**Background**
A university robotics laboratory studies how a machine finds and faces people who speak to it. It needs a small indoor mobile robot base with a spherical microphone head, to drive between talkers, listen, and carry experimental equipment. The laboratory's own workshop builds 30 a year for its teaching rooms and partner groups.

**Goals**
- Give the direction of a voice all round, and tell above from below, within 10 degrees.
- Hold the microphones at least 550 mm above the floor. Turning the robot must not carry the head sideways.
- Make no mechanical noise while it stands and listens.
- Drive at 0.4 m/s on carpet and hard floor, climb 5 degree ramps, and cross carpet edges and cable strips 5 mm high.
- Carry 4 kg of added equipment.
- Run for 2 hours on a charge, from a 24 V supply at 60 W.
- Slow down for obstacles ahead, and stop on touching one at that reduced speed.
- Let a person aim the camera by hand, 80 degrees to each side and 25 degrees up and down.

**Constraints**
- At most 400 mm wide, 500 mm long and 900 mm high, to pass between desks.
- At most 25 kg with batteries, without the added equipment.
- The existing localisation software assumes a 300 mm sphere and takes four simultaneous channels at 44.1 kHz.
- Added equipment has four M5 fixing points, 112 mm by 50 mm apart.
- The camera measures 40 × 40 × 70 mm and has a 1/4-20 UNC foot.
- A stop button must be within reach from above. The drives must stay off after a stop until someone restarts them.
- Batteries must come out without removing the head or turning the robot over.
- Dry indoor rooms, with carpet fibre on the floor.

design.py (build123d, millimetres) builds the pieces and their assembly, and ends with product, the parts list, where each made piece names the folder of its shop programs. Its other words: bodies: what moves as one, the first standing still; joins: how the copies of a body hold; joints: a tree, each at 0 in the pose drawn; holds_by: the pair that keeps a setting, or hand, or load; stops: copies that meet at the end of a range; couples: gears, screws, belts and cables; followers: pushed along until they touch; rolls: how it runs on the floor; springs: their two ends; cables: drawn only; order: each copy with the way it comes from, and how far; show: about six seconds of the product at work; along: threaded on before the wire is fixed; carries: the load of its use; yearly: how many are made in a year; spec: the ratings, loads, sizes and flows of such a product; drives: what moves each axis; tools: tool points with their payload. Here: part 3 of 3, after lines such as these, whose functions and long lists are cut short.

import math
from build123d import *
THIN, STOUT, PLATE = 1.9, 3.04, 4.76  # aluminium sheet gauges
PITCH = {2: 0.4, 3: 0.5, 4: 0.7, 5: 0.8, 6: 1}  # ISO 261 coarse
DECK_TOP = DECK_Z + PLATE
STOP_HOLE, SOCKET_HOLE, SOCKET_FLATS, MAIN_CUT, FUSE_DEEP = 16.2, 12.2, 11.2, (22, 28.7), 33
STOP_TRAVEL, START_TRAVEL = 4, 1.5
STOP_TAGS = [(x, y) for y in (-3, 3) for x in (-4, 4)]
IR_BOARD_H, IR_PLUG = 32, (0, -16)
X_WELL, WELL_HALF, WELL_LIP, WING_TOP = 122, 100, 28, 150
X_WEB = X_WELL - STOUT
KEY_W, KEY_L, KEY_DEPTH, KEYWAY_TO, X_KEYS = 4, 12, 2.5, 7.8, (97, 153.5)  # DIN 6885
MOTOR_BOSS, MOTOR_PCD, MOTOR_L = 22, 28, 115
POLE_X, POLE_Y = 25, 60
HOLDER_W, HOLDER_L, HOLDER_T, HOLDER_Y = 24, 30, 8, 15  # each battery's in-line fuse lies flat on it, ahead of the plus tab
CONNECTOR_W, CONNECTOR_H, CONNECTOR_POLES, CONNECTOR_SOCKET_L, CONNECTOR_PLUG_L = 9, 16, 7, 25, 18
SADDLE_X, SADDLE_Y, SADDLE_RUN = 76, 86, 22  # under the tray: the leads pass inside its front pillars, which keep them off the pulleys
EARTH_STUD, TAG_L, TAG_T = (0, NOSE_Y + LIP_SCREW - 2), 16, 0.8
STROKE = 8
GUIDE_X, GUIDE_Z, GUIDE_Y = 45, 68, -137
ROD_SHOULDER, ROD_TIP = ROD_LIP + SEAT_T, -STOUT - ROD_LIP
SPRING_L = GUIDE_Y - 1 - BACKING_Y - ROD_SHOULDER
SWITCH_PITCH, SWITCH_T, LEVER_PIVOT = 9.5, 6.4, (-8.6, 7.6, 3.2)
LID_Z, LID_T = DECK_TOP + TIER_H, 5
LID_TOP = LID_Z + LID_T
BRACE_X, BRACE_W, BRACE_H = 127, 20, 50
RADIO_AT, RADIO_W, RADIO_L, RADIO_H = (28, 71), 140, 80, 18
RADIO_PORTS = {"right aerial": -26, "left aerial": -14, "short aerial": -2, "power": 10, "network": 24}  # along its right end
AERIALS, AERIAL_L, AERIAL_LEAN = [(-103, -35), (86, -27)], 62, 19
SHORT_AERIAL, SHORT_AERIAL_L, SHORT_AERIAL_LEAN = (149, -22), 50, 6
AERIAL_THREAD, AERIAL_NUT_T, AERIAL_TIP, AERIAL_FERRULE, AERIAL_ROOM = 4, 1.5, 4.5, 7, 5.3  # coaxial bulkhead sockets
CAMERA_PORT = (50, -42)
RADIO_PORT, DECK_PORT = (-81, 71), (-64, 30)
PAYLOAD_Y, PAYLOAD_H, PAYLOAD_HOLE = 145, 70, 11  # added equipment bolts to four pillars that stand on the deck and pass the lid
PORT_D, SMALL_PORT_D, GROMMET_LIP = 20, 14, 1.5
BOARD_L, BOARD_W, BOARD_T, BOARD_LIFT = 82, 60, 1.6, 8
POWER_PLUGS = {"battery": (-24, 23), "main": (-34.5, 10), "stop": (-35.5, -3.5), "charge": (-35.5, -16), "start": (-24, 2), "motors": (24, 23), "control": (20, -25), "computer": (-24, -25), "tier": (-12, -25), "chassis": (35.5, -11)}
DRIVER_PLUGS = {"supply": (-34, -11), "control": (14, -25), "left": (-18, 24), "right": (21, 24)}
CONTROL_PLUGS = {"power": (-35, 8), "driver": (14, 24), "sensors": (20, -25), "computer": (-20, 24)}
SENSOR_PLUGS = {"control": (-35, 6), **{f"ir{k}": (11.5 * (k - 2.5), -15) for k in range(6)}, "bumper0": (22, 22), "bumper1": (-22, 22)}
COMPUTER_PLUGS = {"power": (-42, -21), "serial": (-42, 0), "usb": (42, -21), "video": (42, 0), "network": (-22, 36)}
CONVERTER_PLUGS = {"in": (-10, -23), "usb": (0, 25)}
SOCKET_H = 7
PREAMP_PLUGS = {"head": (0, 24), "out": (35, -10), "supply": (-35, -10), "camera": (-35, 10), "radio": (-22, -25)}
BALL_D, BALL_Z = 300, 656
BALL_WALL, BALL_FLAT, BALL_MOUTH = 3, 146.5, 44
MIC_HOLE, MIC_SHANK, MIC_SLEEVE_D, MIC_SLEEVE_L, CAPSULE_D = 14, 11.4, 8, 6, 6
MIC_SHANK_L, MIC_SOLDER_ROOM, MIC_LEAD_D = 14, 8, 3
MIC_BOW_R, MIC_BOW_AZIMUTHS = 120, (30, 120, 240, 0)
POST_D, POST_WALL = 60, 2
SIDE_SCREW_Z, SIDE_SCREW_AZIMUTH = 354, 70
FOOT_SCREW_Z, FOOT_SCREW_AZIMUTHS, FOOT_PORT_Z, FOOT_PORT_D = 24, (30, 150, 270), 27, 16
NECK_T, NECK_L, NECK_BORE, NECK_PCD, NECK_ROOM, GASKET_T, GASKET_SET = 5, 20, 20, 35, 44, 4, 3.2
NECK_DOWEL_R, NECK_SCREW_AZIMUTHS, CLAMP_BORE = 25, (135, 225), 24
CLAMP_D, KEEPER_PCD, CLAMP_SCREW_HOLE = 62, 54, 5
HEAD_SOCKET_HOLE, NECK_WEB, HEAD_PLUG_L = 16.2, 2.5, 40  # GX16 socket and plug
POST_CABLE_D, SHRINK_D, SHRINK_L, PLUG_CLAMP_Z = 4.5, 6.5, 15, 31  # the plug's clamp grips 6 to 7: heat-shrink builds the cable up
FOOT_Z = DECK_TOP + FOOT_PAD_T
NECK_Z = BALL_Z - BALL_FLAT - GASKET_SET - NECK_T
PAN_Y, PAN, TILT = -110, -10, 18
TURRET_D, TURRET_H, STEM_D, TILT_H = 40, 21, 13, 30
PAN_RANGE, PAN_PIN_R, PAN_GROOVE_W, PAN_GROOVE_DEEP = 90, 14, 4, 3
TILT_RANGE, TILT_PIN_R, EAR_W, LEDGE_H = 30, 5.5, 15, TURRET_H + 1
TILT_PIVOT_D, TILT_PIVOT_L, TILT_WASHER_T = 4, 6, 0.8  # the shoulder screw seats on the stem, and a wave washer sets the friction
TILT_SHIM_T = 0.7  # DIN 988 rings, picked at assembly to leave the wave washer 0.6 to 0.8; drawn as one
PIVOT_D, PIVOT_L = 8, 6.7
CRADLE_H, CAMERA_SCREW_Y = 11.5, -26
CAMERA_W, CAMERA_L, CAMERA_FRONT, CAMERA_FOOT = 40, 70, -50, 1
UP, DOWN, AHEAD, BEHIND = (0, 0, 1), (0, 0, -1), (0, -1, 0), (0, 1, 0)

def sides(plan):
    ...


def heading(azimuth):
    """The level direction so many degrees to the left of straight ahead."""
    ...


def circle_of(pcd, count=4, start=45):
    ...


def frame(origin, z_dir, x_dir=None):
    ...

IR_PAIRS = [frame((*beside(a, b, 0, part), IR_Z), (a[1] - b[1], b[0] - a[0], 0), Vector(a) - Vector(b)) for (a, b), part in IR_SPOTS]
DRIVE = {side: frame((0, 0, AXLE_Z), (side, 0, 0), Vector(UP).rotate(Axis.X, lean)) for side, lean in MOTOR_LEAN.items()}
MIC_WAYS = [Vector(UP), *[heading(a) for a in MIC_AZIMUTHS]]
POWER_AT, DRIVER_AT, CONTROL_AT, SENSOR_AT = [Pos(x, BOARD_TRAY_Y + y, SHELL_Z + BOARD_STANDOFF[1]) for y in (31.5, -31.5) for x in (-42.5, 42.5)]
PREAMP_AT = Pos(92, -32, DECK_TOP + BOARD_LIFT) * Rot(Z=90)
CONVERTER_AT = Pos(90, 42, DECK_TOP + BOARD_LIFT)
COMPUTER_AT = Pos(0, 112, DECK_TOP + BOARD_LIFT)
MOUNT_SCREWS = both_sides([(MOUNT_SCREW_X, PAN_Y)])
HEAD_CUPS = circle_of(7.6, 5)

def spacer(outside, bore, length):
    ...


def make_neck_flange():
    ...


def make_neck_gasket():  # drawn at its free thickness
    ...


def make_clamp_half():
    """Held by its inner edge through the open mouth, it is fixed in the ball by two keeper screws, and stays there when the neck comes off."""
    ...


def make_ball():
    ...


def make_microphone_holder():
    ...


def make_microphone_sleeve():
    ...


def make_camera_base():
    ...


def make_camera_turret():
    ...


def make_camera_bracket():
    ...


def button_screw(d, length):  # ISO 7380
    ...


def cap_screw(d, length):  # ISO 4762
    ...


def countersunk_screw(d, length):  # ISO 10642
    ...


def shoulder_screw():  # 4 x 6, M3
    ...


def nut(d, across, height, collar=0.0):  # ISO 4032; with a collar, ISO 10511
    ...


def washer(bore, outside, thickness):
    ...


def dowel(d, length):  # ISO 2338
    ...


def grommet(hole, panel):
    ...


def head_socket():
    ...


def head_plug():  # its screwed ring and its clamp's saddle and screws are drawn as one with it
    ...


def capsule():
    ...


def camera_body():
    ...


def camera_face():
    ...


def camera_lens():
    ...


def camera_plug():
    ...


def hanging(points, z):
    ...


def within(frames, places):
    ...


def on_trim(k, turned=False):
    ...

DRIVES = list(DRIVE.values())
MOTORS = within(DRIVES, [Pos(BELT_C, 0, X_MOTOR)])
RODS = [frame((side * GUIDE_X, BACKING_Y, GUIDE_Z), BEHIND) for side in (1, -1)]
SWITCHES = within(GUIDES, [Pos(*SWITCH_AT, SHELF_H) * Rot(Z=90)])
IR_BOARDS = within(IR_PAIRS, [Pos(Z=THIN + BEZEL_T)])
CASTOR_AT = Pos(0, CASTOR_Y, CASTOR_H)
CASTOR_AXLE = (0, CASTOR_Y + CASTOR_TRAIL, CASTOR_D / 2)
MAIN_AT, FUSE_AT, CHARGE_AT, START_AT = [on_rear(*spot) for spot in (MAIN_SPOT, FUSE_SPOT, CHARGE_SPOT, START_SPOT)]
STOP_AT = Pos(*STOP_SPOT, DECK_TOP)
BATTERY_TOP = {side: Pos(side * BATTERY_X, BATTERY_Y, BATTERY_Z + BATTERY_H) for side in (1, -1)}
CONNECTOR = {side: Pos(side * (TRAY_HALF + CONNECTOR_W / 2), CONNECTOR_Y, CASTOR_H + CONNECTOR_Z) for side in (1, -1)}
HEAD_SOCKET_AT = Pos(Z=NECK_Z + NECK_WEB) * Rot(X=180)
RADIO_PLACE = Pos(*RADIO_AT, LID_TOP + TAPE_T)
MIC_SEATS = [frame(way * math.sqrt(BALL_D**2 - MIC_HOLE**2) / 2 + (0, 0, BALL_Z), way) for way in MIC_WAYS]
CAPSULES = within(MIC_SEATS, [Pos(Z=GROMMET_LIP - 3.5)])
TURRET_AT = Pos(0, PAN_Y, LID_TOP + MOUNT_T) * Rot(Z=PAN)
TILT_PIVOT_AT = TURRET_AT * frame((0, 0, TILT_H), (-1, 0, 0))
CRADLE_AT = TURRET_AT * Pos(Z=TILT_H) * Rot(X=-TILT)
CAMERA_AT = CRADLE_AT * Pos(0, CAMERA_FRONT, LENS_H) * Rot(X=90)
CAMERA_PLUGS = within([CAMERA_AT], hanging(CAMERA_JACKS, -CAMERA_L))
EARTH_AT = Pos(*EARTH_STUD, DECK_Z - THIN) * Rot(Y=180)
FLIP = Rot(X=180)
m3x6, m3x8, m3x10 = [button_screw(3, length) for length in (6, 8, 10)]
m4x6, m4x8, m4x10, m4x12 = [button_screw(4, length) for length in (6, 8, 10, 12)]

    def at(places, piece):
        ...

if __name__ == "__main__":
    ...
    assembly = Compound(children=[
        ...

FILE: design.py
        frame(heading(SIDE_SCREW_AZIMUTH) * (POST_D / 2) + (0, 0, SIDE_SCREW_Z), heading(SIDE_SCREW_AZIMUTH)) * button_screw(3, 4),  # Side screw-1
        Pos(Z=NECK_Z) * make_neck_flange(),  # Neck flange-1
        HEAD_SOCKET_AT * head_socket(),  # Head socket-1
        HEAD_SOCKET_AT * Pos(Z=NECK_WEB) * nut(16, 18, 2),  # Head socket nut-1
        HEAD_SOCKET_AT * head_plug(),  # Head plug-1
        HEAD_SOCKET_AT * Pos(Z=PLUG_CLAMP_Z) * spacer(SHRINK_D, POST_CABLE_D, SHRINK_L),  # Cable sleeve-1
        *at([frame(heading(a) * (POST_D / 2) + (0, 0, NECK_Z - NECK_L / 2), heading(a)) for a in NECK_SCREW_AZIMUTHS], m4x8),  # Neck screw
        Pos(0, NECK_DOWEL_R, NECK_Z + NECK_T - 6.2) * dowel(3, 12),  # Neck dowel-1
        Pos(Z=NECK_Z + NECK_T) * make_neck_gasket(),  # Neck gasket-1
        Pos(Z=BALL_Z) * make_ball(),  # Ball-1
        *at([Pos(Z=BALL_Z - BALL_FLAT + BALL_WALL) * Rot(Z=turn) for turn in (0, 180)], make_clamp_half()),  # Clamp half
        *at(hanging(circle_of(KEEPER_PCD), BALL_Z - BALL_FLAT), countersunk_screw(3, 8)),  # Keeper screw
        *at(hanging(circle_of(NECK_PCD), NECK_Z), cap_screw(4, 16)),  # Clamp screw
        *at(MIC_SEATS, grommet(MIC_HOLE, BALL_WALL)),  # Microphone grommet
        *at(within(MIC_SEATS, [Pos(Z=GROMMET_LIP)]), make_microphone_holder()),  # Microphone holder
        *at(within(MIC_SEATS, [Pos(Z=GROMMET_LIP + 2 - MIC_SLEEVE_L)]), make_microphone_sleeve()),  # Microphone sleeve
        *at(CAPSULES, capsule()),  # Microphone

        Pos(0, PAN_Y, LID_TOP) * make_camera_base(),  # Camera base-1
        *at(hanging(MOUNT_SCREWS, LID_Z), m3x10),  # Camera base screw
        TURRET_AT * make_camera_turret(),  # Camera turret-1
        TURRET_AT * Pos(0, PAN_PIN_R, 0.5 - PAN_GROOVE_DEEP) * dowel(3, 8),  # Pan stop pin-1
        TURRET_AT * Pos(Z=-PIVOT_L) * washer(8.4, 16, 0.5),  # Pan wave washer-1
        TURRET_AT * Pos(Z=-PIVOT_L) * FLIP * washer(4.3, 16, 1.2),  # Pan washer-1
        TURRET_AT * Pos(Z=-PIVOT_L - 1.2) * FLIP * m4x10,  # Pan screw-1
        TURRET_AT * frame((0.3 - STOUT, 0, TILT_H - TILT_PIN_R), (1, 0, 0)) * dowel(3, 8),  # Tilt stop pin-1
        CRADLE_AT * make_camera_bracket(),  # Camera bracket-1
        *at([TILT_PIVOT_AT * Pos(Z=z) for z in (STOUT, TILT_PIVOT_L - TILT_WASHER_T)], washer(4.3, 9, TILT_WASHER_T)),  # Tilt washer
        TILT_PIVOT_AT * Pos(Z=STOUT + TILT_WASHER_T) * washer(4.1, 8, TILT_SHIM_T),  # Tilt shim-1
        TILT_PIVOT_AT * Pos(Z=STOUT + TILT_WASHER_T + TILT_SHIM_T) * washer(4.3, 9, 0.5),  # Tilt wave washer-1
        TILT_PIVOT_AT * shoulder_screw(),  # Tilt screw-1
        CRADLE_AT * Pos(0, CAMERA_SCREW_Y, CRADLE_H - STOUT) * FLIP * button_screw(6.35, 9.5),  # Camera screw-1
        CAMERA_AT * camera_body(),  # Camera-1
        CAMERA_AT * camera_face(),  # Camera face-1
        CAMERA_AT * camera_lens(),  # Camera lens-1
        CAMERA_AT * Pos(Z=4) * spacer(14, 8, 2),  # Lens ring-1
        CAMERA_PLUGS[0] * camera_plug(),  # Video plug-1
        CAMERA_PLUGS[1] * camera_plug(),  # Camera power plug-1
    ])


def lead(d, colour, *corners, start="base"):
    """A cable in straight runs between the corners, each rounded to four diameters."""
    points = [Vector(corner) for corner in corners]
    ways = [(b - a).normalized() for a, b in sides(points)]
    through = [[start, points[0], ways[0]]]
    for corner, before, after in zip(points[1:], ways, ways[1:]):
        back = 4 * d * math.tan(math.radians(before.get_angle(after)) / 2)
        through += [["base", corner - before * back, before], ["base", corner + after * back, after]]
    return {"d": d, "finish": f"{colour} plastic", "through": through + [["base", points[-1], ways[-1]]]}


def tail(place, point, way, length):
    """A terminal, and the first corner of the cable that leaves it."""
    return [(place * Pos(Vector(point) + Vector(way) * run)).position for run in (0, length)]


def plugged(place, plug, rise, dx=0.0, dy=0.0, seat=0.0):
    return tail(place, (plug[0] + dx, plug[1] + dy, BOARD_T + seat), UP, rise - seat)


def joining(d, colour, first, last, *between, **more):
    return lead(d, colour, *first, *between, *last[::-1], **more)


def connector_pole(side, plus, end, way, length):
    return tail(CONNECTOR[side], (0, end, (plus - 0.5) * CONNECTOR_POLES), way, length)


def fuse_lead(side):
    """From a battery's plus tab to its fuse."""
    return lead(2.5, "red", *[(BATTERY_TOP[side] * Pos(-POLE_X, y, 4)).position for y in (POLE_Y - 4, HOLDER_Y + HOLDER_L / 2)])


def pigtail(side, plus):
    """From the fuse or the minus tab. It stays on its battery, and ends in the plug behind the door."""
    fuse_end = HOLDER_Y - HOLDER_L / 2
    x, y = (-POLE_X, fuse_end) if plus else (POLE_X, POLE_Y - 4)
    inner = side * x < 0
    first = tail(BATTERY_TOP[side], (x, y, 4), AHEAD, 12 + (y - fuse_end + 8) * inner)
    last, lane = connector_pole(side, plus, CONNECTOR_PLUG_L, BEHIND, 12 + 4 * (side > 0 and plus)), side * (128 + 3 * inner)
    return joining(2.5, "red" if plus else "black", first, last, (lane, first[1].Y, first[1].Z), (lane, last[1].Y, last[1].Z))


def pole(side, plus, length):
    return connector_pole(side, plus, -CONNECTOR_SOCKET_L, AHEAD, length)


def lane(x, z):
    """A straight run forward through a wire saddle."""
    return [(x, SADDLE_Y + way * SADDLE_RUN, z) for way in (1, -1)]


def battery_run(side, plus, length, lane_x, lane_z):
    """From a battery's socket, down round the tray's edge and through the saddle on its side."""
    first = pole(side, plus, length)
    return [*first, (first[1].X, first[1].Y, lane_z), *lane(side * lane_x, lane_z)]


def panel_lead(d, colour, place, tag, plug, lane_x, lane_z, run=22, **pin):
    """From a control at the rear, forward through the right wire saddle to the power board."""
    first = tail(place, tag, DOWN, run)
    last = plugged(POWER_AT, POWER_PLUGS[plug], lane_z - POWER_AT.position.Z - BOARD_T, **pin)
    return joining(d, colour, first, last, *lane(lane_x, lane_z))


def computer_plug(name, rise):
    return plugged(COMPUTER_AT, COMPUTER_PLUGS[name], rise, seat=SOCKET_H)


def passing(port, dx, dy, *heights):
    return [(port[0] + dx, port[1] + dy, z) for z in heights]


def infrared_wire(k, pin, colour):
    first, last = plugged(IR_BOARDS[k], IR_PLUG, 13, dx=pin), plugged(SENSOR_AT, SENSOR_PLUGS[f"ir{k}"], 36 + 5 * k + 0.7 * pin, dx=pin)
    x, y, z = first[1]
    round_well = [(math.copysign(100, x) - pin, y - 10, z + pin)] if abs(x) > X_WEB else []
    x, y, _ = (first + round_well)[-1]
    return joining(1.3, colour, first, last, *round_well, (x, y, last[1].Z))


def microphone_lead(k):
    """Its bow lets it out of the ball's mouth, where it is soldered to the socket before the neck goes on."""
    bow = heading(MIC_BOW_AZIMUTHS[k]) * MIC_BOW_R + (0, 0, BALL_Z)
    return joining(MIC_LEAD_D, "black", tail(CAPSULES[k], (0, 0, -0.2), DOWN, 60), tail(HEAD_SOCKET_AT, (*HEAD_CUPS[(0, 4, 3, 1)[k]], -12), DOWN, 40), bow)


def post_cable():
    """Drawn down the post and out through the bush with a cord, once both are fitted. Its two loose turns let the plug out of the post's top, where it is screwed to the head."""
    first, z = tail(HEAD_SOCKET_AT, (0, 0, PLUG_CLAMP_Z), UP, SHRINK_L + 6), FOOT_Z + FOOT_PORT_Z
    turns = [heading(60 * k - 90) * 22 + (0, 0, first[1].Z - 40 - 11 * k) for k in range(13)]
    last = plugged(PREAMP_AT, PREAMP_PLUGS["head"], z - PREAMP_AT.position.Z - BOARD_T)
    return joining(POST_CABLE_D, "black", first, last, *turns, (-8, 0, z), (45, 0, z))


def motor_lead(k, name):
    first, last = tail(MOTORS[k], (0, -7, -MOTOR_L), DOWN, 24), plugged(DRIVER_AT, DRIVER_PLUGS[name], 36)
    return joining(4.5, "black", first, last, (first[1].X + 12, 10, last[1].Z + 12))


def radio_lead(d, name, dy, last, *between):
    first = tail(RADIO_PLACE, (-RADIO_W / 2 - 3, RADIO_PORTS[name], 10), (-1, 0, 0), 11)
    return joining(d, "black", first, last, *passing(RADIO_PORT, 0, dy, first[1].Z, last[1].Z), *[(x, y, last[1].Z) for x, y in between])


def aerial_ferrule(spot):
    return tail(Pos(*spot, LID_Z), (0, 0, -AERIAL_FERRULE), DOWN, 11)


def camera_lead(k, dy, loop, last, *between):
    """The loop beside the post is the slack for pan and tilt."""
    over, under = passing(CAMERA_PORT, 0, dy, LID_TOP + 13, last[1].Z)
    return joining(2, "black", tail(CAMERA_PLUGS[k], (0, 0, 18), UP, 12), last, *[(x, y, LID_TOP + z) for x, y, z in loop], over, under, *[(x, y, under[2]) for x, y in between], start="camera")


# Rails
#   24 V, 5 A at most: two 12 V 12 Ah batteries in series, each with a 15 A fuse at its plus tab and on a plug, 6.3 A fuse, main switch, power board; charged through the socket, a diode and a self-resetting fuse
#   24 V motor rail, 3 A at most: the start button charges it through 10 ohm; the power board's relay, fed from this rail, then closes without inrush and holds itself
#   5 V, 2 A: converter on the power board; computer 1 A; controller, sensor and infrared boards and encoders 0.25 A
#   12 V, 2 A: converter on the power board; camera 0.13 A, radio 0.25 A, and the preamplifier's own 5 V regulator
# Stop button: one NC contact drops the power board's relay; the other drops the driver board's, which takes both motors off their bridges and brakes them
#   through resistors. Either stops the drives alone, and they stay off until the start button is pressed.
# Motors: one DRV8871 each on the driver board, limited to 1.5 A, by a six-core lead that also carries the encoder to the controller
# Infrared pairs: four wires each, and bumper switches: two wires each, to the sensor board; the controller pulses the emitters and reads the echoes by its shift register
# Microphones: one screened lead each to the head's socket, one screened cable down the post to the preamplifier, and on by the audio converter to the computer
# Chassis: one wire from the power board's ground to a stud of its own in the shell
# Each lead ends in the keyed plug of its socket, or in an insulated push-on receptacle; it is drawn to the pins
# The leads to the board tray and the lid are cut 150 longer, so that both come away far enough to be unplugged
# Those to the board tray are laced into looms and tied at the saddles; their spare length is folded toward the middle, away from the pulleys
# Camera: video to the computer. Radio: network lead to the computer, one coaxial lead to each aerial's socket. There is no holding brake and no fan.
CABLES = [
    *[fuse_lead(side) for side in (1, -1)],
    *[pigtail(side, plus) for side in (1, -1) for plus in (True, False)],
    lead(2.5, "red", *battery_run(-1, False, 12, 65, 95), *battery_run(1, True, 18, 65, 95)[::-1]),
    joining(2.5, "red", pole(-1, True, 14), tail(FUSE_AT, (-3.5, 0, -FUSE_DEEP - 5), DOWN, 14), (-132, 125, 122)),

    joining(2.5, "black", battery_run(1, False, 12, 68, 92), plugged(POWER_AT, POWER_PLUGS["battery"], 45, dx=2)),
    panel_lead(2.5, "red", FUSE_AT, (3.5, 0, -FUSE_DEEP - 5), "battery", -67, 76, dx=-2),
    *[panel_lead(2.5, "red", MAIN_AT, (0, 10 * k, -26), "main", -75, 76 + 4 * k, dy=4 - 4 * k) for k in (0, 1)],
    *[panel_lead(1.6, "yellow", STOP_AT, (*tag, -34), "stop", -74 + 0.4 * tag[0], 90 - 2 * k, 90 + tag[1], dy=2.5 * (k - 1.5)) for k, tag in enumerate(STOP_TAGS)],
    *[panel_lead(1.6, "white", START_AT, (2.5 * way, 0, -23), "start", -69 - way, 88, dx=-way) for way in (-1, 1)],
    *[panel_lead(2, colour, CHARGE_AT, (3.5 * way, 0, -19), "charge", -65.5 - 1.2 * way, 84 + 1.2 * way, dy=1.25 - 1.25 * way) for way, colour in ((-1, "red"), (1, "black"))],
    joining(4.5, "red", plugged(POWER_AT, POWER_PLUGS["motors"], 36), plugged(DRIVER_AT, DRIVER_PLUGS["supply"], 36)),
    joining(3, "grey", plugged(POWER_AT, POWER_PLUGS["control"], 24), plugged(CONTROL_AT, CONTROL_PLUGS["power"], 24)),
    joining(4, "grey", plugged(CONTROL_AT, CONTROL_PLUGS["driver"], 29), plugged(DRIVER_AT, DRIVER_PLUGS["control"], 29)),
    joining(3, "grey", plugged(CONTROL_AT, CONTROL_PLUGS["sensors"], 22), plugged(SENSOR_AT, SENSOR_PLUGS["control"], 22)),
    joining(2, "green", plugged(POWER_AT, POWER_PLUGS["chassis"], 72, dy=-5), tail(EARTH_AT, (0, TAG_L, 2), BEHIND, 12), (0, EARTH_STUD[1] + TAG_L + 12, 122)),
    motor_lead(0, "left"),
    motor_lead(1, "right"),
    *[infrared_wire(k, pin, colour) for k in range(6) for pin, colour in ((-3, "red"), (-1, "black"), (1, "white"), (3, "yellow"))],
    *[joining(1.3, "blue", tail(switch, (8 * way, -9.3, SWITCH_T / 2), AHEAD, 15 - way), plugged(SENSOR_AT, SENSOR_PLUGS[f"bumper{k}"], 18 - way, dx=-way)) for k, switch in enumerate(SWITCHES) for way in (-1, 1)],
    joining(3.5, "red", plugged(POWER_AT, POWER_PLUGS["computer"], 50), computer_plug("power", 32), *passing(DECK_PORT, 0, 3, 150, 260)),
    joining(3, "grey", plugged(CONTROL_AT, CONTROL_PLUGS["computer"], 50), computer_plug("serial", 40), *passing(DECK_PORT, -3, -2, 155, 268)),
    joining(3.5, "yellow", plugged(POWER_AT, POWER_PLUGS["tier"], 50), plugged(PREAMP_AT, PREAMP_PLUGS["supply"], 26), *passing(DECK_PORT, 3, -2, 150, 254), (-55, -88, 254), (60, -88, 254)),
    *[microphone_lead(k) for k in range(4)],
    post_cable(),
    joining(3, "grey", plugged(PREAMP_AT, PREAMP_PLUGS["out"], 24), plugged(CONVERTER_AT, CONVERTER_PLUGS["in"], 24, seat=SOCKET_H)),
    joining(3, "grey", plugged(CONVERTER_AT, CONVERTER_PLUGS["usb"], 24, seat=SOCKET_H), computer_plug("usb", 24)),
    camera_lead(0, -1.5, [(42, -36, 36), (78, -26, 18), (74, -48, 13)], computer_plug("video", 30), (56, 60)),
    camera_lead(1, 1.5, [(36, -36, 30), (64, -16, 16), (70, -36, 13)], plugged(PREAMP_AT, PREAMP_PLUGS["camera"], 32)),
    radio_lead(3, "network", 5.5, computer_plug("network", 30), (-75, 148)),
    radio_lead(3, "power", 2, plugged(PREAMP_AT, PREAMP_PLUGS["radio"], 25), (100, 60)),
    radio_lead(1.8, "short aerial", -1, aerial_ferrule(SHORT_AERIAL), (138, 66)),
    radio_lead(1.8, "left aerial", -3.5, aerial_ferrule(AERIALS[1]), (70, 55)),
    radio_lead(1.8, "right aerial", -6, aerial_ferrule(AERIALS[0])),
]


# ================================================================ product
def made(name, material, finish, **more):
    return {name: {"folder": name.lower().replace(" ", "_"), "material": material, "finish": finish, **more}}


def bought(what, *names, **more):
    return {name: {"bought": what, **more} for name in names}


def thread(d, start, end, male=False, pitch=None):
    return {"male": male, "d": d, "pitch": pitch or PITCH[d], "from": list(start), "to": list(end)}


def axial(d, z0, z1, male=False, pitch=None):
    return thread(d, (0, 0, z0), (0, 0, z1), male, pitch)


def copies(name, count, batch=1):
    """The names of the batch-th lot of so many copies."""
    return [f"{name}-{(batch - 1) * count + k + 1}" for k in range(count)]


def put(names, way=None, travel=30, **more):
    step = {"put": [names] if isinstance(names, str) else names, **more}
    return step if way is None else {**step, "from": list(way), "travel": travel}


def joined(names, other, how):
    return [[name, other, how] for name in names]


def axis_of(place, local=UP):
    return list((place * Pos(*local)).position - place.position)


SHEET, BAR, STEEL = "aluminium 5052-H32", "aluminium 6061-T6", "stainless steel 303"
BLUE, BLACK, BRIGHT, RUBBER = "#0a6ea4 paint", "#16151a paint", "aluminium", "black rubber"
GEARMOTOR = "brushed DC planetary gear motor with encoder, 36 x 115, 24 V 1 A, 110 rpm, 1.5 N m"
CASTOR = "ball-race swivel castor with 75 mm rubber wheel, 100 high, for 60 kg"
MICROSWITCH = "roller-lever microswitch 20 x 10 x 6.4, changeover, 5 A"
STOP = "emergency stop button 16 mm, one-piece, 30 mm head, twist release, 2 NC, 5 A, for panels to 3.5 mm"
START = "flush start button with M12 neck, 1 NO, 2 A"
CAMERA = "colour CCD box camera 40 x 40 x 70 with lens, 12 V 1.5 W"
COMPUTER = "fanless single-board computer 96 x 90 with video input, 5 V 5 W"

PIECES = {
    **made("Floor plate", BAR, BRIGHT),
    **made("Board tray", SHEET, BRIGHT),
    **made("Shell", SHEET, BLUE),
    **made("Rear panel", SHEET, BLUE),
    **made("Battery door", SHEET, BLUE),
    **made("Deck", BAR, BLUE),
    **made("Side trim", "rubber EPDM", RUBBER),
    **made("Outer trim", "rubber EPDM", RUBBER),
    **made("Inner trim", "rubber EPDM", RUBBER),
    **made("Front trim", "rubber EPDM", RUBBER),
    **made("Rear trim", "rubber EPDM", RUBBER),
    **made("Skid", "acetal (POM)", "black plastic"),
    **made("Infrared bezel", "PA12", "black plastic"),
    **made("Left wheel well", SHEET, BLACK),
    **made("Right wheel well", SHEET, BLACK),
    **made("Motor plate", SHEET, BRIGHT),
    **made("Support plate", BAR, BRIGHT),
    **made("Motor pillar", STEEL, "stainless steel"),
    **made("Pulley stub", STEEL, "stainless steel"),
    **made("Bearing housing", BAR, BRIGHT),
    **made("Axle", STEEL, "stainless steel"),
    **made("Inner spacer", STEEL, "stainless steel"),
    **made("Outer spacer", STEEL, "stainless steel"),
    **made("Hub spacer", STEEL, "stainless steel"),
    **made("Hub", BAR, BRIGHT),
    **made("Rim half", SHEET, BRIGHT),
    **made("Battery tray", SHEET, BRIGHT),
    **made("Battery mat", "rubber EPDM", RUBBER),
    **made("Bumper backing", SHEET, BLACK),
    **made("Bumper pad", "foam", "#232126 foam"),
    **made("Guide block", BAR, BRIGHT),
    **made("Guide rod", STEEL, "stainless steel"),
    **made("Bumper spring", "stainless steel 304", "stainless steel"),
    **made("Front tier wall", SHEET, BLACK),
    **made("Rear tier wall", SHEET, BLACK),
    **made("Lid", "acrylic", "#35333e clear"),
    **made("Post brace", SHEET, BRIGHT),
    **made("Foot pad", "rubber EPDM", RUBBER),
    **made("Post foot", BAR, "black anodised"),
    **made("Post", BAR, BLACK),
    **made("Neck flange", BAR, "black anodised"),
    **made("Neck gasket", "rubber EPDM", RUBBER),
    **made("Clamp half", BAR, BRIGHT),
    **made("Ball", "HDPE", "white plastic"),
    **made("Microphone holder", "acetal (POM)", "black plastic"),
    **made("Microphone sleeve", "silicone", "dark grey rubber"),
    **made("Camera base", BAR, "black anodised"),
    **made("Camera turret", BAR, "black anodised"),
    **made("Camera bracket", SHEET, "black anodised"),
    **made("Power board", "FR4", "green"),
    **made("Driver board", "FR4", "green"),
    **made("Controller board", "FR4", "green"),
    **made("Sensor board", "FR4", "green"),
    **made("Preamplifier board", "FR4", "green"),
    **made("Infrared board", "FR4", "green"),
    **bought("ISO7380 M3x4", "Side screw", finish="stainless steel"),
    **bought("ISO7380 M3x6", "Lower board screw", "Upper board screw", "Brace screw"),
    **bought("ISO7380 M3x8", "Motor screw", "Rod screw"),
    **bought("ISO7380 M3x10", "Camera base screw", finish="blackened steel"),
    **bought("ISO7380 M3x12", "Battery socket screw"),
    **bought("ISO7380 M4x6", "Shell screw", "Tier screw", "Board tray screw"),
    **bought("ISO7380 M4x8", "Door screw", "Post screw", "Neck screw", "Pillar screw", finish="blackened steel"),
    **bought("ISO7380 M4x10", "Housing screw", "Lid screw", "Pan screw", finish="stainless steel"),
    **bought("ISO7380 M4x12", "Well screw", "Block screw", "Skid screw", "Tension screw"),
    **bought("ISO7380 M5x16", "Foot screw"),
    **bought("ISO7380 M6x12", "Lower tray screw", "Upper tray screw"),
    **bought("ISO7380 M6x16", "Castor bolt"),
    **bought("ISO10642 M3x8", "Keeper screw"),
    **bought("ISO10642 M4x12", "Deck screw"),
    **bought("ISO4762 M2x10", "Switch screw"),
    **bought("ISO4762 M4x16", "Clamp screw"),
    **bought("ISO4762 M5x12", "Hub screw", finish="stainless steel"),
    **bought("ISO4762 M5x20", "Rim bolt", finish="stainless steel"),
    **bought("ISO4026 M4x8", "Motor set screw"),
    **bought("ISO4026 M5x12", "Axle set screw"),
    **bought("TAPPING 2.2x6.5", "Infrared screw", finish="blackened steel"),
    **bought("CLINCH M4", "Shell nut", "Panel nut", "Door nut", "Lower well nut", "Upper well nut", "Front tier nut", "Rear tier nut"),
    **bought("CLINCH M5", "Foot nut", "Payload nut"),
    **bought("STANDOFF M3x12", "Floor spacer"),
    **bought("ISO7040 M5", "Rim nut"),
    **bought("ISO7040 M6", "Castor nut"),
    **bought("ISO7089 M6", "Castor washer", "Seat washer"),
    **bought("ISO7089 M4", "Tilt washer", finish="blackened steel"),
    **bought("STUD M4x10", "Earth stud"),
    **bought("ISO10511 M4", "Earth nut"),
    **bought("DIN137 M4", "Tilt wave washer"),
    **bought("pack of shim rings 4 x 8 x 0.7, steel, DIN 988", "Tilt shim", material="steel", finish="blackened steel", grams=0.2),
    **bought("DIN137 M8", "Pan wave washer"),
    **bought("ISO2338 4x12", "Foot dowel"),
    **bought("ISO2338 3x12", "Neck dowel"),
    **bought("ISO2338 3x8", "Pan stop pin"),
    **bought("ISO 8734 pin 3 x 8, hardened", "Tilt stop pin", material="bearing steel 100Cr6", finish="blackened steel", grams=0.44),
    **bought("shoulder screw 4 x 6, M3, 12.9", "Tilt screw", material="alloy steel", finish="blackened steel", grams=1.7, threads=[axial(3, -1.5, -7, True)]),
    **bought("BEARING 688", "Support bearing outer ring", "Support bearing inner ring"),
    **bought("BEARING 6001", "Bearing outer ring", "Bearing inner ring"),
    **bought("LED 5", "Infrared emitter", finish="grey plastic"),
    **bought("infrared photodiode 5 mm with daylight filter", "Infrared detector", material="epoxy", finish="black plastic", grams=0.3),
    **bought("thick shaft-end washer 5.3 x 15 x 3", "Hub washer", material="steel C45", finish="zinc steel", grams=3.6),
    **bought("wide washer 3.2 x 12 x 1", "Rod washer", material="steel", finish="zinc steel", grams=0.8),
    **bought("crimp ring terminal M4", "Earth tag", material="copper", finish="tin", grams=1),
    **bought("self-adhesive wire saddle 24 x 27", "Wire saddle", material="pa66", finish="white plastic", grams=2),
    **bought("large or penny washer M4, 16 x 1.2, zinc steel", "Pan washer", material="steel", finish="zinc steel", grams=1.8),
    **bought("bore circlip DIN 472 28 x 1.2, groove 29.4 x 1.3", "Circlip", material="spring steel", finish="blackened steel", grams=1.8, flexible=True),
    **bought("parallel key DIN6885 A 4 x 4 x 12, steel C45", "Pulley key", "Hub key", material="steel C45", finish="steel", grams=1.4),
    **bought("button head camera screw 1/4-20 x 3/8", "Camera screw", material="steel", finish="blackened steel", grams=4, threads=[axial(6.35, 0, -9.5, True, 1.27)]),
    **bought("brass hexagon standoff M3 x 8 with 4 mm stud", "Deck spacer", material="brass", finish="brass", grams=1.8, threads=[axial(3, 0, -4, True), axial(3, BOARD_LIFT, BOARD_LIFT - 6)]),
    **bought("brass hexagon standoff M3 x 50 with 6 mm stud", "Brace pillar", material="brass", finish="brass", grams=11, threads=[axial(3, 0, -6, True), axial(3, BRACE_H, BRACE_H - 6)]),
    **bought("steel hexagon standoff M5 x 70 with 8 mm stud", "Payload pillar", material="steel", finish="blackened steel", grams=30, threads=[axial(5, 0, -8, True), axial(5, PAYLOAD_H, PAYLOAD_H - 10)]),
    **bought("brass hexagon standoff M6 x 60, tapped at both ends", "Tray pillar", material="brass", finish="brass", grams=39, threads=[axial(6, 0, 14), axial(6, 60, 46)]),
    **bought("flanged plain bush 8 x 10 x 7.5, flange 15, plastic", "Front bush", "Rear bush", material="filled pa6 with solid lubricant", finish="dark grey plastic", grams=0.45),
    **bought("rubber grommet for a 20 mm hole, 20 x 17, 5 mm panel", "Deck grommet", "Radio grommet", material="rubber", finish=RUBBER, grams=1.2),
    **bought("rubber grommet for a 14 mm hole, 14 x 11, 5 mm panel", "Camera grommet", material="rubber", finish=RUBBER, grams=0.8),
    **bought("rubber grommet for a 14 mm hole, 14 x 11, 3 mm panel", "Microphone grommet", material="rubber", finish=RUBBER, grams=0.7),
    **bought("rubber cable bush for a 16 mm hole, 9 long", "Post bush", material="rubber", finish=RUBBER, grams=1),
    **bought("rubber grommet for a 9 mm hole, 9 x 6, 3 mm panel", "Rod grommet", material="rubber", finish=RUBBER, grams=0.4),
    **bought(GEARMOTOR, "Gearmotor", material="steel and zinc", finish="steel", grams=409, threads=[thread(3, (x, y, 0), (x, y, -7)) for x, y in circle_of(MOTOR_PCD)]),
    **bought(GEARMOTOR, "Gearmotor shaft", material="steel C45", finish="steel", grams=11),
    **bought("timing pulley T5, 20 teeth, 10 mm belt, bore 8", "Motor pulley", material="aluminium 6061", finish=BRIGHT, grams=34, threads=[thread(4, (4, 0, 3), (11.5, 0, 3))]),
    **bought("timing pulley T5, 40 teeth, 10 mm belt, bore 12, keyway", "Axle pulley", material="aluminium 6061", finish=BRIGHT, grams=146, threads=[thread(5, (KEYWAY_TO, 0, 4), (20, 0, 4))]),
    **bought("timing belt T5, 10 wide, endless, 330 long, 66 teeth", "Belt", material="rubber", finish=RUBBER, grams=8, flexible=True),
    **bought("foam-filled ribbed tyre 186 x 50, 75 kg", "Tyre", material="rubber", finish="#242122 rubber", grams=600),
    **bought(CASTOR, "Castor plate", material="zinc steel", finish="zinc steel", grams=153),
    **bought(CASTOR, "Castor fork", material="zinc steel", finish="zinc steel", grams=194),
    **bought(CASTOR, "Castor wheel", material="rubber", finish="grey", grams=92),
    **bought("sealed lead-acid battery 12 V 12 Ah, 151 x 98 x 95", "Battery", material="ABS", finish="dark grey plastic", grams=3700),
    **bought("in-line fuse holder 30 x 24 x 8 with adhesive pad and mini blade fuse, 15 A 32 V", "Battery fuse", material="pa66", finish="black plastic", grams=8),
    **bought("hook-and-loop battery strap 20 x 600", "Battery strap", material="fabric webbing", finish="black", grams=18, flexible=True),
    **bought("webbing battery band 20 wide with pull loop", "Battery pull", material="fabric webbing", finish="black", grams=12, flexible=True),
    **bought("keyed two-pole battery connector 30 A, screw-on half", "Battery socket", material="pa66", finish="yellow plastic", grams=5),
    **bought("keyed two-pole battery connector 30 A, shrouded cable half", "Battery plug", material="pa66", finish="yellow plastic", grams=5),
    **bought("self-adhesive hook-and-loop tape 50 x 275", "Pad tape", material="fabric", finish="black", grams=13),
    **bought("self-adhesive hook-and-loop tape 25 x 64", "Radio tape", material="fabric", finish="black", grams=1.5),
    **bought(MICROSWITCH, "Bumper switch", material="pbt", finish="black plastic", grams=1.6),
    **bought(MICROSWITCH, "Switch lever", material="stainless steel 301", finish="stainless steel", grams=0.25),
    **bought(STOP, "Stop switch", material="pa6", finish="black plastic", grams=10, threads=[axial(16, -0.5, -9.5, True, 1)]),
    **bought(STOP, "Stop button", material="pa6", finish="red plastic", grams=6),
    **bought("panel nut M16 x 1", "Stop switch nut", material="brass", finish="nickel", grams=3, threads=[axial(16, 0, 4, pitch=1)]),
    **bought(START, "Start switch", material="stainless steel 304", finish="stainless steel", grams=5, threads=[axial(12, 0, -12, True, 0.75)]),
    **bought(START, "Start button", material="stainless steel 304", finish="stainless steel", grams=0.8),
    **bought("panel nut M12 x 0.75", "Start switch nut", material="brass", finish="nickel", grams=1.1, threads=[axial(12, 0, 3, pitch=0.75)]),
    **bought("circular panel socket GX16, 5 poles", "Head socket", material="zinc", finish="nickel", grams=12.1, threads=[axial(16, 0, 11.5, True, 1)]),
    **bought("thin panel nut M16 x 1", "Head socket nut", material="brass", finish="nickel", grams=1.4, threads=[axial(16, 0, 2, pitch=1)]),
    **bought("circular cable plug GX16, 5 poles", "Head plug", material="zinc", finish="nickel", grams=23.9, threads=[axial(16, 5, 11.5, pitch=1)]),
    **bought("adhesive-lined heat-shrink sleeve 6.5 x 4.5 x 15", "Cable sleeve", material="polyethylene", finish="black plastic", grams=0.3),
    **bought("panel nut M12 x 1", "Socket nut", material="brass", finish="nickel", grams=2, threads=[axial(12, 0, 4.3, pitch=1)]),
    **bought("snap-in rocker switch 31 x 25, one pole, 16 A", "Main switch", material="pa66", finish="black plastic", grams=12.5),
    **bought("panel fuse holder M12, flush cap, with slow 6.3 A fuse 5 x 20", "Fuse holder", material="pa66", finish="black plastic", grams=8, threads=[axial(12, 0, -28, True, 1)]),
    **bought("panel DC charging socket 5.5 x 2.1 with M12 neck, 30 V 2 A", "Charging socket", material="pa6", finish="black plastic", grams=2.4, threads=[axial(12, 0, -14, True, 1)]),
    **bought(COMPUTER, "Computer", material="FR4", finish="green", grams=90),
    **bought(COMPUTER, "Computer heat sink", material="aluminium", finish="black anodised", grams=55),
    **bought("four-channel USB audio converter module, 16 bit 44.1 kHz, 5 V 0.5 W", "Audio converter", material="FR4", finish="green", grams=25),
    **bought("wireless network radio 140 x 80 x 18, 12 V 3 W", "Radio", material="ABS", finish="#d8d6c0 plastic", grams=170),
    **bought("half-wave whip aerial 62 mm with coaxial screw plug", "Aerial", material="steel", finish="blackened steel", grams=2, threads=[axial(AERIAL_THREAD, AERIAL_NUT_T, AERIAL_TIP + 0.5, pitch=0.5)]),
    **bought("half-wave whip aerial 50 mm with coaxial screw plug", "Short aerial", material="steel", finish="blackened steel", grams=1.5, threads=[axial(AERIAL_THREAD, AERIAL_NUT_T, AERIAL_TIP + 0.5, pitch=0.5)]),
    **bought("miniature coaxial bulkhead socket, 50 ohm, crimped to its lead", "Aerial socket", material="brass", finish="nickel", grams=1.6, threads=[axial(AERIAL_THREAD, -LID_T, AERIAL_TIP, True, 0.5)]),
    **bought("thin panel nut M4 x 0.5", "Aerial nut", material="brass", finish="blackened steel", grams=0.4, threads=[axial(AERIAL_THREAD, 0, AERIAL_NUT_T, pitch=0.5)]),
    **bought("omnidirectional electret microphone 6 x 5", "Microphone", material="aluminium", finish="grey", grams=0.35),
    **bought(CAMERA, "Camera", material="aluminium", finish=BLACK, grams=105, threads=[thread(6.35, *[(0, y - CAMERA_W / 2 - CAMERA_FOOT, CAMERA_FRONT - CAMERA_SCREW_Y) for y in (0, 9)], pitch=1.27)]),
    **bought(CAMERA, "Camera face", material="aluminium", finish=BRIGHT, grams=8),
    **bought(CAMERA, "Camera lens", material="glass", finish="#1c1838 plastic", grams=6),
    **bought(CAMERA, "Lens ring", material="aluminium", finish=BRIGHT, grams=1),
    **bought("moulded video plug", "Video plug", material="PVC", finish="white plastic", grams=3),
    **bought("moulded DC plug 5.5 x 2.1", "Camera power plug", material="PVC", finish="black plastic", grams=3),
}

TRIMS = {"Side trim-1": 0, "Outer trim-1": 1, "Inner trim-1": 2, "Front trim-1": 3, "Inner trim-2": 4, "Outer trim-2": 5, "Side trim-2": 6, "Rear trim-1": 7}
TILT_PIVOT = ["Tilt washer-1", "Tilt shim-1", "Tilt wave washer-1", "Tilt washer-2", "Tilt screw-1"]
CAMERA_UNIT = ["Camera-1", "Camera face-1", "Camera lens-1", "Lens ring-1"]

# Every screw in a tapped metal hole of the drives, hubs, bumper, post and camera pivots gets medium thread locker.
JOINS = [
    *joined(copies("Shell nut", 6) + ["Earth stud-1"], "Shell-1", "press"),
    *joined(copies("Panel nut", 2) + copies("Door nut", 4), "Rear panel-1", "press"),
    *joined(copies("Lower well nut", 2) + copies("Upper well nut", 2), "Left wheel well-1", "press"),
    *joined(copies("Lower well nut", 2, 2) + copies("Upper well nut", 2, 2), "Right wheel well-1", "press"),
    *joined(copies("Front tier nut", 6), "Front tier wall-1", "press"),
    *joined(copies("Rear tier nut", 2), "Rear tier wall-1", "press"),
    *joined(copies("Foot nut", 4) + copies("Payload nut", 4) + ["Foot dowel-1"], "Deck-1", "press"),
    *joined(copies("Floor spacer", 16), "Board tray-1", "press"),
    *[join for k in (1, 2) for join in joined(copies("Motor pillar", 4, k), f"Support plate-{k}", "press")],
    *joined(TRIMS, "Deck-1", "glue"),
    *joined(copies("Radio tape", 2), "Lid-1", "glue"),
    *joined(copies("Radio tape", 2), "Radio-1", "glue"),  # the hook half and the loop half are one piece
    *joined(["Video plug-1", "Camera power plug-1"], "Camera-1", "press"),  # the jacks' contact springs hold them
    *[[f"Battery strap-{k}", other, "tie"] for k in (1, 2) for other in (f"Battery-{k}", "Battery tray-1")],  # closed by hook and loop
    *[[f"Battery pull-{k}", f"Battery-{k}", "tie"] for k in (1, 2)],
    *[[f"Battery fuse-{k}", f"Battery-{k}", "glue"] for k in (1, 2)],
    *[[f"Battery plug-{k}", f"Battery socket-{k}", "press"] for k in (1, 2)],  # their sprung contacts hold them
    *joined(copies("Infrared bezel", 6), "Shell-1", "glue"),
    *[[f"Pulley stub-{k}", f"Motor pulley-{k}", "glue"] for k in (1, 2)],  # retaining compound
    *[[f"Support bearing outer ring-{k}", f"Support plate-{k}", "glue"] for k in (1, 2)],  # retaining compound
    *[[f"Support bearing inner ring-{k}", f"Pulley stub-{k}", "press"] for k in (1, 2)],
    *joined(copies("Wire saddle", 2), "Battery tray-1", "glue"),
    *[[f"Infrared {end}-{k}", f"Infrared board-{k}", "solder"] for end in ("emitter", "detector") for k in range(1, 7)],
    *[[f"{end} bush-{k}", f"Guide block-{k}", "press"] for end in ("Front", "Rear") for k in (1, 2)],
    *[[f"Microphone{inner}-{k}", f"Microphone{outer}-{k}", "press"] for inner, outer in (("", " sleeve"), (" sleeve", " holder"), (" holder", " grommet")) for k in range(1, 5)],
    ["Post bush-1", "Post foot-1", "press"],
    ["Neck dowel-1", "Neck flange-1", "press"],
    ["Pan stop pin-1", "Camera turret-1", "press"],
    ["Tilt stop pin-1", "Camera turret-1", "glue"],  # retaining compound
    *[[inner, outer, "glue"] for outer, inner in sides(CAMERA_UNIT)],  # screwed together as sold
    ["Computer heat sink-1", "Computer-1", "glue"],  # fitted as sold
    ["Battery mat-1", "Battery tray-1", "glue"],
    *[["Pad tape-1", other, "glue"] for other in ("Bumper backing-1", "Bumper pad-1")],  # the hook half and the loop half are one piece
    ["Main switch-1", "Rear panel-1", "snap"],
]


def wheel_body(k):
    singles = ("Axle", "Inner spacer", "Hub spacer", "Pulley key", "Hub key", "Axle pulley", "Axle set screw", "Hub", "Tyre", "Hub washer", "Hub screw")
    return [f"{name}-{k}" for name in singles] + copies("Bearing inner ring", 2, k) + copies("Rim half", 2, k) + copies("Rim bolt", 4, k) + copies("Rim nut", 4, k)


def drive_steps(k, side):
    out, inward, radial = (side, 0, 0), (-side, 0, 0), axis_of(DRIVE[side], (1, 0, 0))
    bearings = [[f"Bearing outer ring-{n}", f"Bearing inner ring-{n}"] for n in (2 * k - 1, 2 * k)]
    return [
        {"group": f"cartridge {k}", "steps": [
            put(f"Bearing housing-{k}"), put(bearings[0], out, 40), put(f"Axle-{k}", inward, 60), put(f"Outer spacer-{k}", out, 50), put(f"Inner spacer-{k}", out, 50),
            put(bearings[1], out, 40), put(f"Circlip-{k}", out), put(f"Hub spacer-{k}", out), put([f"Pulley key-{k}", f"Hub key-{k}"], radial, 10)]},
        {"group": f"support {k}", "steps": [
            put(f"Support plate-{k}"), put(copies("Motor pillar", 4, k), inward),
            put([f"Support bearing {ring} ring-{k}" for ring in ("outer", "inner")], inward), put(f"Pulley stub-{k}", inward)]},
        {"group": f"motor {k}", "steps": [
            put([f"Gearmotor-{k}", f"Gearmotor shaft-{k}"]), put(f"Motor plate-{k}", out), put(copies("Motor screw", 4, k), out),
            put(f"Motor pulley-{k}", out), put(f"Motor set screw-{k}", radial, 15),
            put(f"@support {k}", out), put(copies("Pillar screw", 4, k), inward)]},  # the compound on stub and bearing cures in the closed cage, with no load on the shaft
        {"group": f"drive {k}", "steps": [
            put("Left wheel well-1" if side > 0 else "Right wheel well-1"), put(copies("Lower well nut", 2, k), UP, 10), put(copies("Upper well nut", 2, k), DOWN, 10),
            put(f"@cartridge {k}", out, 80), put(copies("Housing screw", 4, k), inward), put(f"Axle pulley-{k}", inward), put(f"Axle set screw-{k}", radial, 20),
            put(f"@motor {k}", inward, 40),
            put(f"Belt-{k}", in_place="wound"),  # it is endless, and is hung on the motor's pulley before the support plate goes on
            put(copies("Tension screw", 4, k), out)]},
        put(f"@drive {k}", out, 200),
        put(copies("Well screw", 2, k), DOWN),
    ]


def wheel_steps(k, side):
    out, inward = (side, 0, 0), (-side, 0, 0)
    return [
        {"group": f"wheel {k}", "steps": [
            put(f"Hub-{k}"), put(f"Rim half-{2 * k - 1}", inward, 40), put(f"Tyre-{k}", inward, 60), put(f"Rim half-{2 * k}", inward, 40),
            put(copies("Rim bolt", 4, k), out), put(copies("Rim nut", 4, k), inward)]},
        put(f"@wheel {k}", out, 60), put(f"Hub washer-{k}", out), put(f"Hub screw-{k}", out),
    ]


def guide_steps(k):
    return [
        {"group": f"guide {k}", "steps": [
            put(f"Guide block-{k}"), put(f"Front bush-{k}", AHEAD), put(f"Rear bush-{k}", BEHIND), put(f"Guide rod-{k}", BEHIND, 80),
            put([f"Bumper switch-{k}", f"Switch lever-{k}"], (1, 0, 0)), put(copies("Switch screw", 2, k), UP)]},
        put(f"@guide {k}", UP, 50),
        put(copies("Block screw", 2, k), DOWN),
    ]


def infrared_group(k):
    inward = Vector(axis_of(IR_PAIRS[k - 1]))
    return {"group": f"infrared {k}", "steps": [
        put(f"Infrared board-{k}"), put([f"Infrared emitter-{k}", f"Infrared detector-{k}"], -inward, 15),
        put(f"Infrared bezel-{k}", -inward, 15), put(copies("Infrared screw", 2, k), inward, 15)]}


def microphone_steps(k):
    way = MIC_WAYS[k - 1]
    return [put(f"Microphone{part}-{k}", way, 20) for part in (" grommet", " holder", " sleeve", "")]


def clamp_steps(k, side):
    """Each half ring passes the ball's mouth on end, is laid down inside, and is screwed fast while the mouth is still open."""
    pivot = (0, POST_D / 2, BALL_Z - BALL_FLAT + BALL_WALL + 12)
    keepers = [f"Keeper screw-{n}" for n, (x, _) in enumerate(circle_of(KEEPER_PCD), 1) if side * x > 0]
    return [put(f"Clamp half-{k}", turn={"at": pivot, "axis": [1, 0, 0], "angle": -90}, path=[[-side * 11, -20.4, 0], [0, 0, -100]]), put(keepers, DOWN)]


ORDER = [
    put("Floor plate-1"),
    *guide_steps(1), *guide_steps(2),
    *drive_steps(1, 1), *drive_steps(2, -1),
    put(copies("Tray pillar", 4), UP), put(copies("Lower tray screw", 4), DOWN),
    {"group": "tray", "steps": [
        put("Battery tray-1"), put(["Castor plate-1", "Castor fork-1", "Castor wheel-1"], DOWN), put(copies("Wire saddle", 2), DOWN),
        put(copies("Castor bolt", 4), UP), put(copies("Castor washer", 4), DOWN, 15), put(copies("Castor nut", 4), DOWN, 15),
        *[put(names, (side, 0, 0)) for k, side in ((1, 1), (2, -1)) for names in (f"Battery socket-{k}", copies("Battery socket screw", 2, k))]]},
    put("@tray", path=[[0, 0, 30], [0, 200, 0]]), put(copies("Upper tray screw", 4), UP), put("Battery mat-1", UP),
    *[infrared_group(k) for k in range(1, 7)],
    {"group": "shell", "steps": [
        put("Shell-1"), put(copies("Shell nut", 6), DOWN, 10), put("Earth stud-1", UP), put("Earth tag-1", DOWN, 15), put("Earth nut-1", DOWN, 15),
        *[put(f"@infrared {k}", axis_of(pair), 6) for k, pair in enumerate(IR_PAIRS, 1)]]},
    put("@shell", AHEAD, 400),
    {"group": "rear panel", "steps": [
        put("Rear panel-1"), put(copies("Panel nut", 2), DOWN, 10), put(copies("Door nut", 4), AHEAD, 10),
        put(["Start switch-1", "Start button-1"], BEHIND, 50), put("Start switch nut-1", AHEAD, 50),
        put(["Fuse holder-1", "Charging socket-1"], BEHIND, 50), put(copies("Socket nut", 2), AHEAD, 50), put("Main switch-1", BEHIND, 50)]},
    put("@rear panel", BEHIND, 60), put(copies("Shell screw", 8), DOWN), put(copies("Skid", 3), DOWN), put(copies("Skid screw", 3), DOWN),
    {"group": "backing", "steps": [put("Bumper backing-1"), put(copies("Rod grommet", 2), AHEAD)]},
    put(copies("Bumper spring", 2), AHEAD), put(copies("Seat washer", 2), AHEAD), put("@backing", AHEAD, 60),
    put(copies("Rod washer", 2), AHEAD), put(copies("Rod screw", 2), AHEAD), put("Pad tape-1", AHEAD, 60), put("Bumper pad-1", AHEAD, 60),
    *wheel_steps(1, 1), *wheel_steps(2, -1),
    {"group": "boards", "steps": [
        put("Board tray-1"), put(copies("Floor spacer", 16), DOWN),
        put(["Power board-1", "Driver board-1", "Controller board-1", "Sensor board-1"], UP, 50), put(copies("Lower board screw", 16), UP)]},
    put("@boards", DOWN, 40), put(copies("Board tray screw", 4), DOWN),
    {"group": "deck", "steps": [
        put("Deck-1"), put(copies("Foot nut", 4) + copies("Payload nut", 4), DOWN), put("Foot dowel-1", UP), put("Deck grommet-1", UP),
        put(["Stop switch-1", "Stop button-1"], UP, 50), put("Stop switch nut-1", DOWN, 50),
        *[put(name, axis_of(on_trim(k), AHEAD), 15) for name, k in TRIMS.items()]]},
    put("@deck", UP), put(copies("Deck screw", 12), UP),
    put("Foot pad-1", UP), put("Post foot-1", UP), put(copies("Foot screw", 4), UP), put("Post-1", UP, 50), put("Post bush-1", (1, 0, 0), 15),
    *[put(f"Post screw-{k}", heading(a), 15) for k, a in enumerate(FOOT_SCREW_AZIMUTHS, 1)],
    {"group": "tier front", "steps": [put("Front tier wall-1"), put(copies("Front tier nut", 6), DOWN, 10)]},
    {"group": "tier rear", "steps": [put("Rear tier wall-1"), put(copies("Rear tier nut", 2), DOWN, 10)]},
    put("@tier front", UP, 300), put("@tier rear", UP, 300), put(copies("Tier screw", 9), UP),
    put(copies("Deck spacer", 12) + copies("Brace pillar", 2) + copies("Payload pillar", 4), UP),
    put(["Preamplifier board-1", "Audio converter-1"], UP, 80), put(["Computer-1", "Computer heat sink-1"], UP, 80), put(copies("Upper board screw", 12), UP),
    put("Post brace-1", UP, 260), put(copies("Brace screw", 2), UP),
    {"group": "camera", "steps": [
        put(CAMERA_UNIT), put("Camera bracket-1", axis_of(CRADLE_AT, DOWN)), put("Camera screw-1", axis_of(CRADLE_AT, DOWN)),
        put(["Video plug-1", "Camera power plug-1"], axis_of(CAMERA_PLUGS[0]), 15)]},
    {"group": "turret", "steps": [put("Camera turret-1"), put("Pan stop pin-1", DOWN), put("Tilt stop pin-1", axis_of(TURRET_AT, (-1, 0, 0)))]},
    {"group": "camera mount", "steps": [
        put("Camera base-1"), put("@turret", UP), put("Pan wave washer-1", DOWN), put("Pan washer-1", DOWN), put("Pan screw-1", DOWN),
        put("@camera", UP), *[put(name, axis_of(TURRET_AT, (-1, 0, 0))) for name in TILT_PIVOT]]},
    {"group": "lid", "steps": [
        put("Lid-1"), put(["Radio grommet-1", "Camera grommet-1"], UP), put("@camera mount", UP), put(copies("Camera base screw", 2), DOWN),
        put(copies("Aerial socket", 3), DOWN), put(copies("Aerial nut", 3), UP), put(copies("Aerial", 2) + ["Short aerial-1"], UP),
        put(copies("Radio tape", 2), UP), put("Radio-1", UP)]},
    put("@lid", UP, 260), put(copies("Lid screw", 8), UP), put("Side screw-1", heading(SIDE_SCREW_AZIMUTH), 15),
    {"group": "neck", "steps": [put("Neck flange-1"), put("Neck dowel-1", UP), put("Neck gasket-1", UP), put("Head socket-1", UP), put("Head socket nut-1", DOWN)]},
    {"group": "head plug", "steps": [put("Head plug-1"), put("Cable sleeve-1", DOWN)]},
    {"group": "head", "steps": [
        put("Ball-1"), *clamp_steps(1, 1), *clamp_steps(2, -1), *[step for k in range(1, 5) for step in microphone_steps(k)],
        put("@neck", DOWN), put(copies("Clamp screw", 4), DOWN, 40), put("@head plug", DOWN)]},
    put("@head", UP, 50), *[put(f"Neck screw-{k}", heading(a), 15) for k, a in enumerate(NECK_SCREW_AZIMUTHS, 1)],
    *[{"group": f"battery {k}", "steps": [put(f"Battery-{k}"), put(f"Battery pull-{k}", in_place="tied"), put(f"Battery fuse-{k}", UP)]} for k in (1, 2)],
    put("@battery 1", BEHIND, 180), put("@battery 2", BEHIND, 180), put(copies("Battery strap", 2), in_place="tied"), put(copies("Battery plug", 2), BEHIND, 60),
    put("Battery door-1", BEHIND), put(copies("Door screw", 4), BEHIND),
]

SIDE_NAMES = ((1, "left"), (2, "right"))

product = {
    "name": "Sound-locating mobile robot with a spherical microphone head",
    "yearly": 30,
    "pieces": PIECES,
    "bodies": {
        "base": ["Floor plate-1"],
        **{f"{name} wheel": wheel_body(k) for k, name in SIDE_NAMES},
        **{f"{name} motor shaft": [f"Gearmotor shaft-{k}", f"Motor pulley-{k}", f"Motor set screw-{k}", f"Pulley stub-{k}", f"Support bearing inner ring-{k}"] for k, name in SIDE_NAMES},
        **{f"{name} switch lever": [f"Switch lever-{k}"] for k, name in SIDE_NAMES},
        "castor fork": ["Castor fork-1"],
        "castor wheel": ["Castor wheel-1"],
        "bumper": ["Bumper backing-1", "Pad tape-1", "Bumper pad-1", *[copy for name in ("Guide rod", "Seat washer", "Rod grommet", "Rod washer", "Rod screw") for copy in copies(name, 2)]],
        "stop button": ["Stop button-1"],
        "start button": ["Start button-1"],
        "turret": ["Camera turret-1", "Pan stop pin-1", "Tilt stop pin-1", "Pan wave washer-1", "Pan washer-1", "Pan screw-1", *TILT_PIVOT],
        "camera": ["Camera bracket-1", "Camera screw-1", *CAMERA_UNIT, "Video plug-1", "Camera power plug-1"],
    },
    "joins": JOINS,
    "joints": [
        *[{"name": f"{name} wheel", "type": "hinge", "on": "base", "moves": f"{name} wheel", "at": (DRIVES[k - 1] * Pos(Z=X_WELL)).position, "axis": [1, 0, 0]} for k, name in SIDE_NAMES],
        *[{"name": f"{name} motor", "type": "hinge", "on": "base", "moves": f"{name} motor shaft", "at": MOTORS[k - 1].position, "axis": [1, 0, 0]} for k, name in SIDE_NAMES],
        {"name": "castor swivel", "type": "hinge", "on": "base", "moves": "castor fork", "at": CASTOR_AT.position, "axis": UP},
        {"name": "castor wheel", "type": "hinge", "on": "castor fork", "moves": "castor wheel", "at": CASTOR_AXLE, "axis": [1, 0, 0]},
        # the bar also rocks in its two grommets: a hit at one end moves only the near rod, by 4 mm, and its switch trips at 2.8; one slide
        {"name": "bumper", "type": "slide", "on": "base", "moves": "bumper", "at": [GUIDE_X, GUIDE_Y, GUIDE_Z], "axis": BEHIND, "range": [0, STROKE]},
        *[{"name": f"{name} switch", "type": "hinge", "on": "base", "moves": f"{name} switch lever", "at": (SWITCHES[k - 1] * Pos(LEVER_PIVOT)).position, "axis": DOWN, "range": [0, 10.5]} for k, name in SIDE_NAMES],
        {"name": "stop button", "type": "slide", "on": "base", "moves": "stop button", "at": STOP_AT.position, "axis": DOWN, "range": [0, STOP_TRAVEL]},
        {"name": "start button", "type": "slide", "on": "base", "moves": "start button", "at": START_AT.position, "axis": AHEAD, "range": [0, START_TRAVEL]},
        {"name": "camera pan", "type": "hinge", "on": "base", "moves": "turret", "at": TURRET_AT.position, "axis": UP, "range": [-PAN_RANGE - PAN, PAN_RANGE - PAN], "holds_by": ["Pan wave washer-1", "Camera base-1"]},
        {"name": "camera tilt", "type": "hinge", "on": "turret", "moves": "camera", "at": CRADLE_AT.position, "axis": axis_of(TURRET_AT, (-1, 0, 0)), "range": [-TILT_RANGE - TILT, TILT_RANGE - TILT], "holds_by": ["Camera bracket-1", "Camera turret-1"]},
    ],
    "stops": [
        {"joint": "bumper", "at": 0, "between": ["Guide rod-1", "Rear bush-1"]},
        {"joint": "bumper", "at": STROKE, "between": ["Bumper backing-1", "Shell-1"]},
        *[{"joint": "camera pan", "at": way * PAN_RANGE - PAN, "between": ["Pan stop pin-1", "Camera base-1"]} for way in (-1, 1)],
        *[{"joint": "camera tilt", "at": way * TILT_RANGE - TILT, "between": ["Camera bracket-1", "Tilt stop pin-1"]} for way in (-1, 1)],
    ],
    "couples": [{"follows": f"{name} motor", "drive": f"{name} wheel", "between": [f"Motor pulley-{k}", f"Axle pulley-{k}"], "belt": f"Belt-{k}"} for k, name in SIDE_NAMES],
    "followers": [{"joint": f"{name} switch", "between": [f"Switch lever-{k}", f"Guide rod-{k}"], "toward": -1} for k, name in SIDE_NAMES],
    "springs": [{"copy": f"Bumper spring-{k}", "from": ["base", (rod * Pos(Z=ROD_SHOULDER + SPRING_L)).position], "to": ["bumper", (rod * Pos(Z=ROD_SHOULDER)).position]} for k, rod in enumerate(RODS, 1)],
    # 1.5 N m rated and 110 rpm without load, through a 2 to 1 belt; the driver limits the current to 1.5 A.
    # Peak torque is for sills and ramps: the controller changes speed by 2 m/s2 at most, and slows to 0.15 m/s on an infrared echo.
    # It caps the speed at 0.4 m/s, and that of every corner at 0.15 m/s in reverse and in turns.
    "drives": [{"joint": f"{name} wheel", "by": [f"Gearmotor-{k}", f"Gearmotor shaft-{k}"], "rated": 2.8, "peak": 4, "speed": 330} for k, name in SIDE_NAMES],
    "rolls": {"along": AHEAD, "wheels": [["left wheel", "Tyre-1"], ["right wheel", "Tyre-2"], ["castor wheel", "Castor wheel-1"]]},  # it also steers, by the difference of its wheels
    "tools": [{"on": "Payload pillar-1", "at": [0, PAYLOAD_Y, DECK_TOP + PAYLOAD_H], "payload_kg": 4}],  # midway between the four pillars
    "carries": [{"on": copies("Payload pillar", 4), "newtons": 40}],
    "cables": CABLES,
    "order": ORDER,
    "show": [
        {"move": {"roll": 450}, "seconds": 1.6},
        {"move": {"bumper": STROKE}, "seconds": 0.3},
        {"move": {"roll": 250, "bumper": 0, "castor swivel": 180}, "seconds": 1.1},
        {"move": {"camera pan": 70, "camera tilt": 10}, "seconds": 1},
        {"move": {"camera pan": -50, "camera tilt": -30}, "seconds": 1.2},
        {"move": {"roll": 0, "camera pan": 0, "camera tilt": 0}, "seconds": 1.2},
    ],
    "spec": {"grams": 21000, "volts": 24, "watts": 60, "run_hours": 2},
}
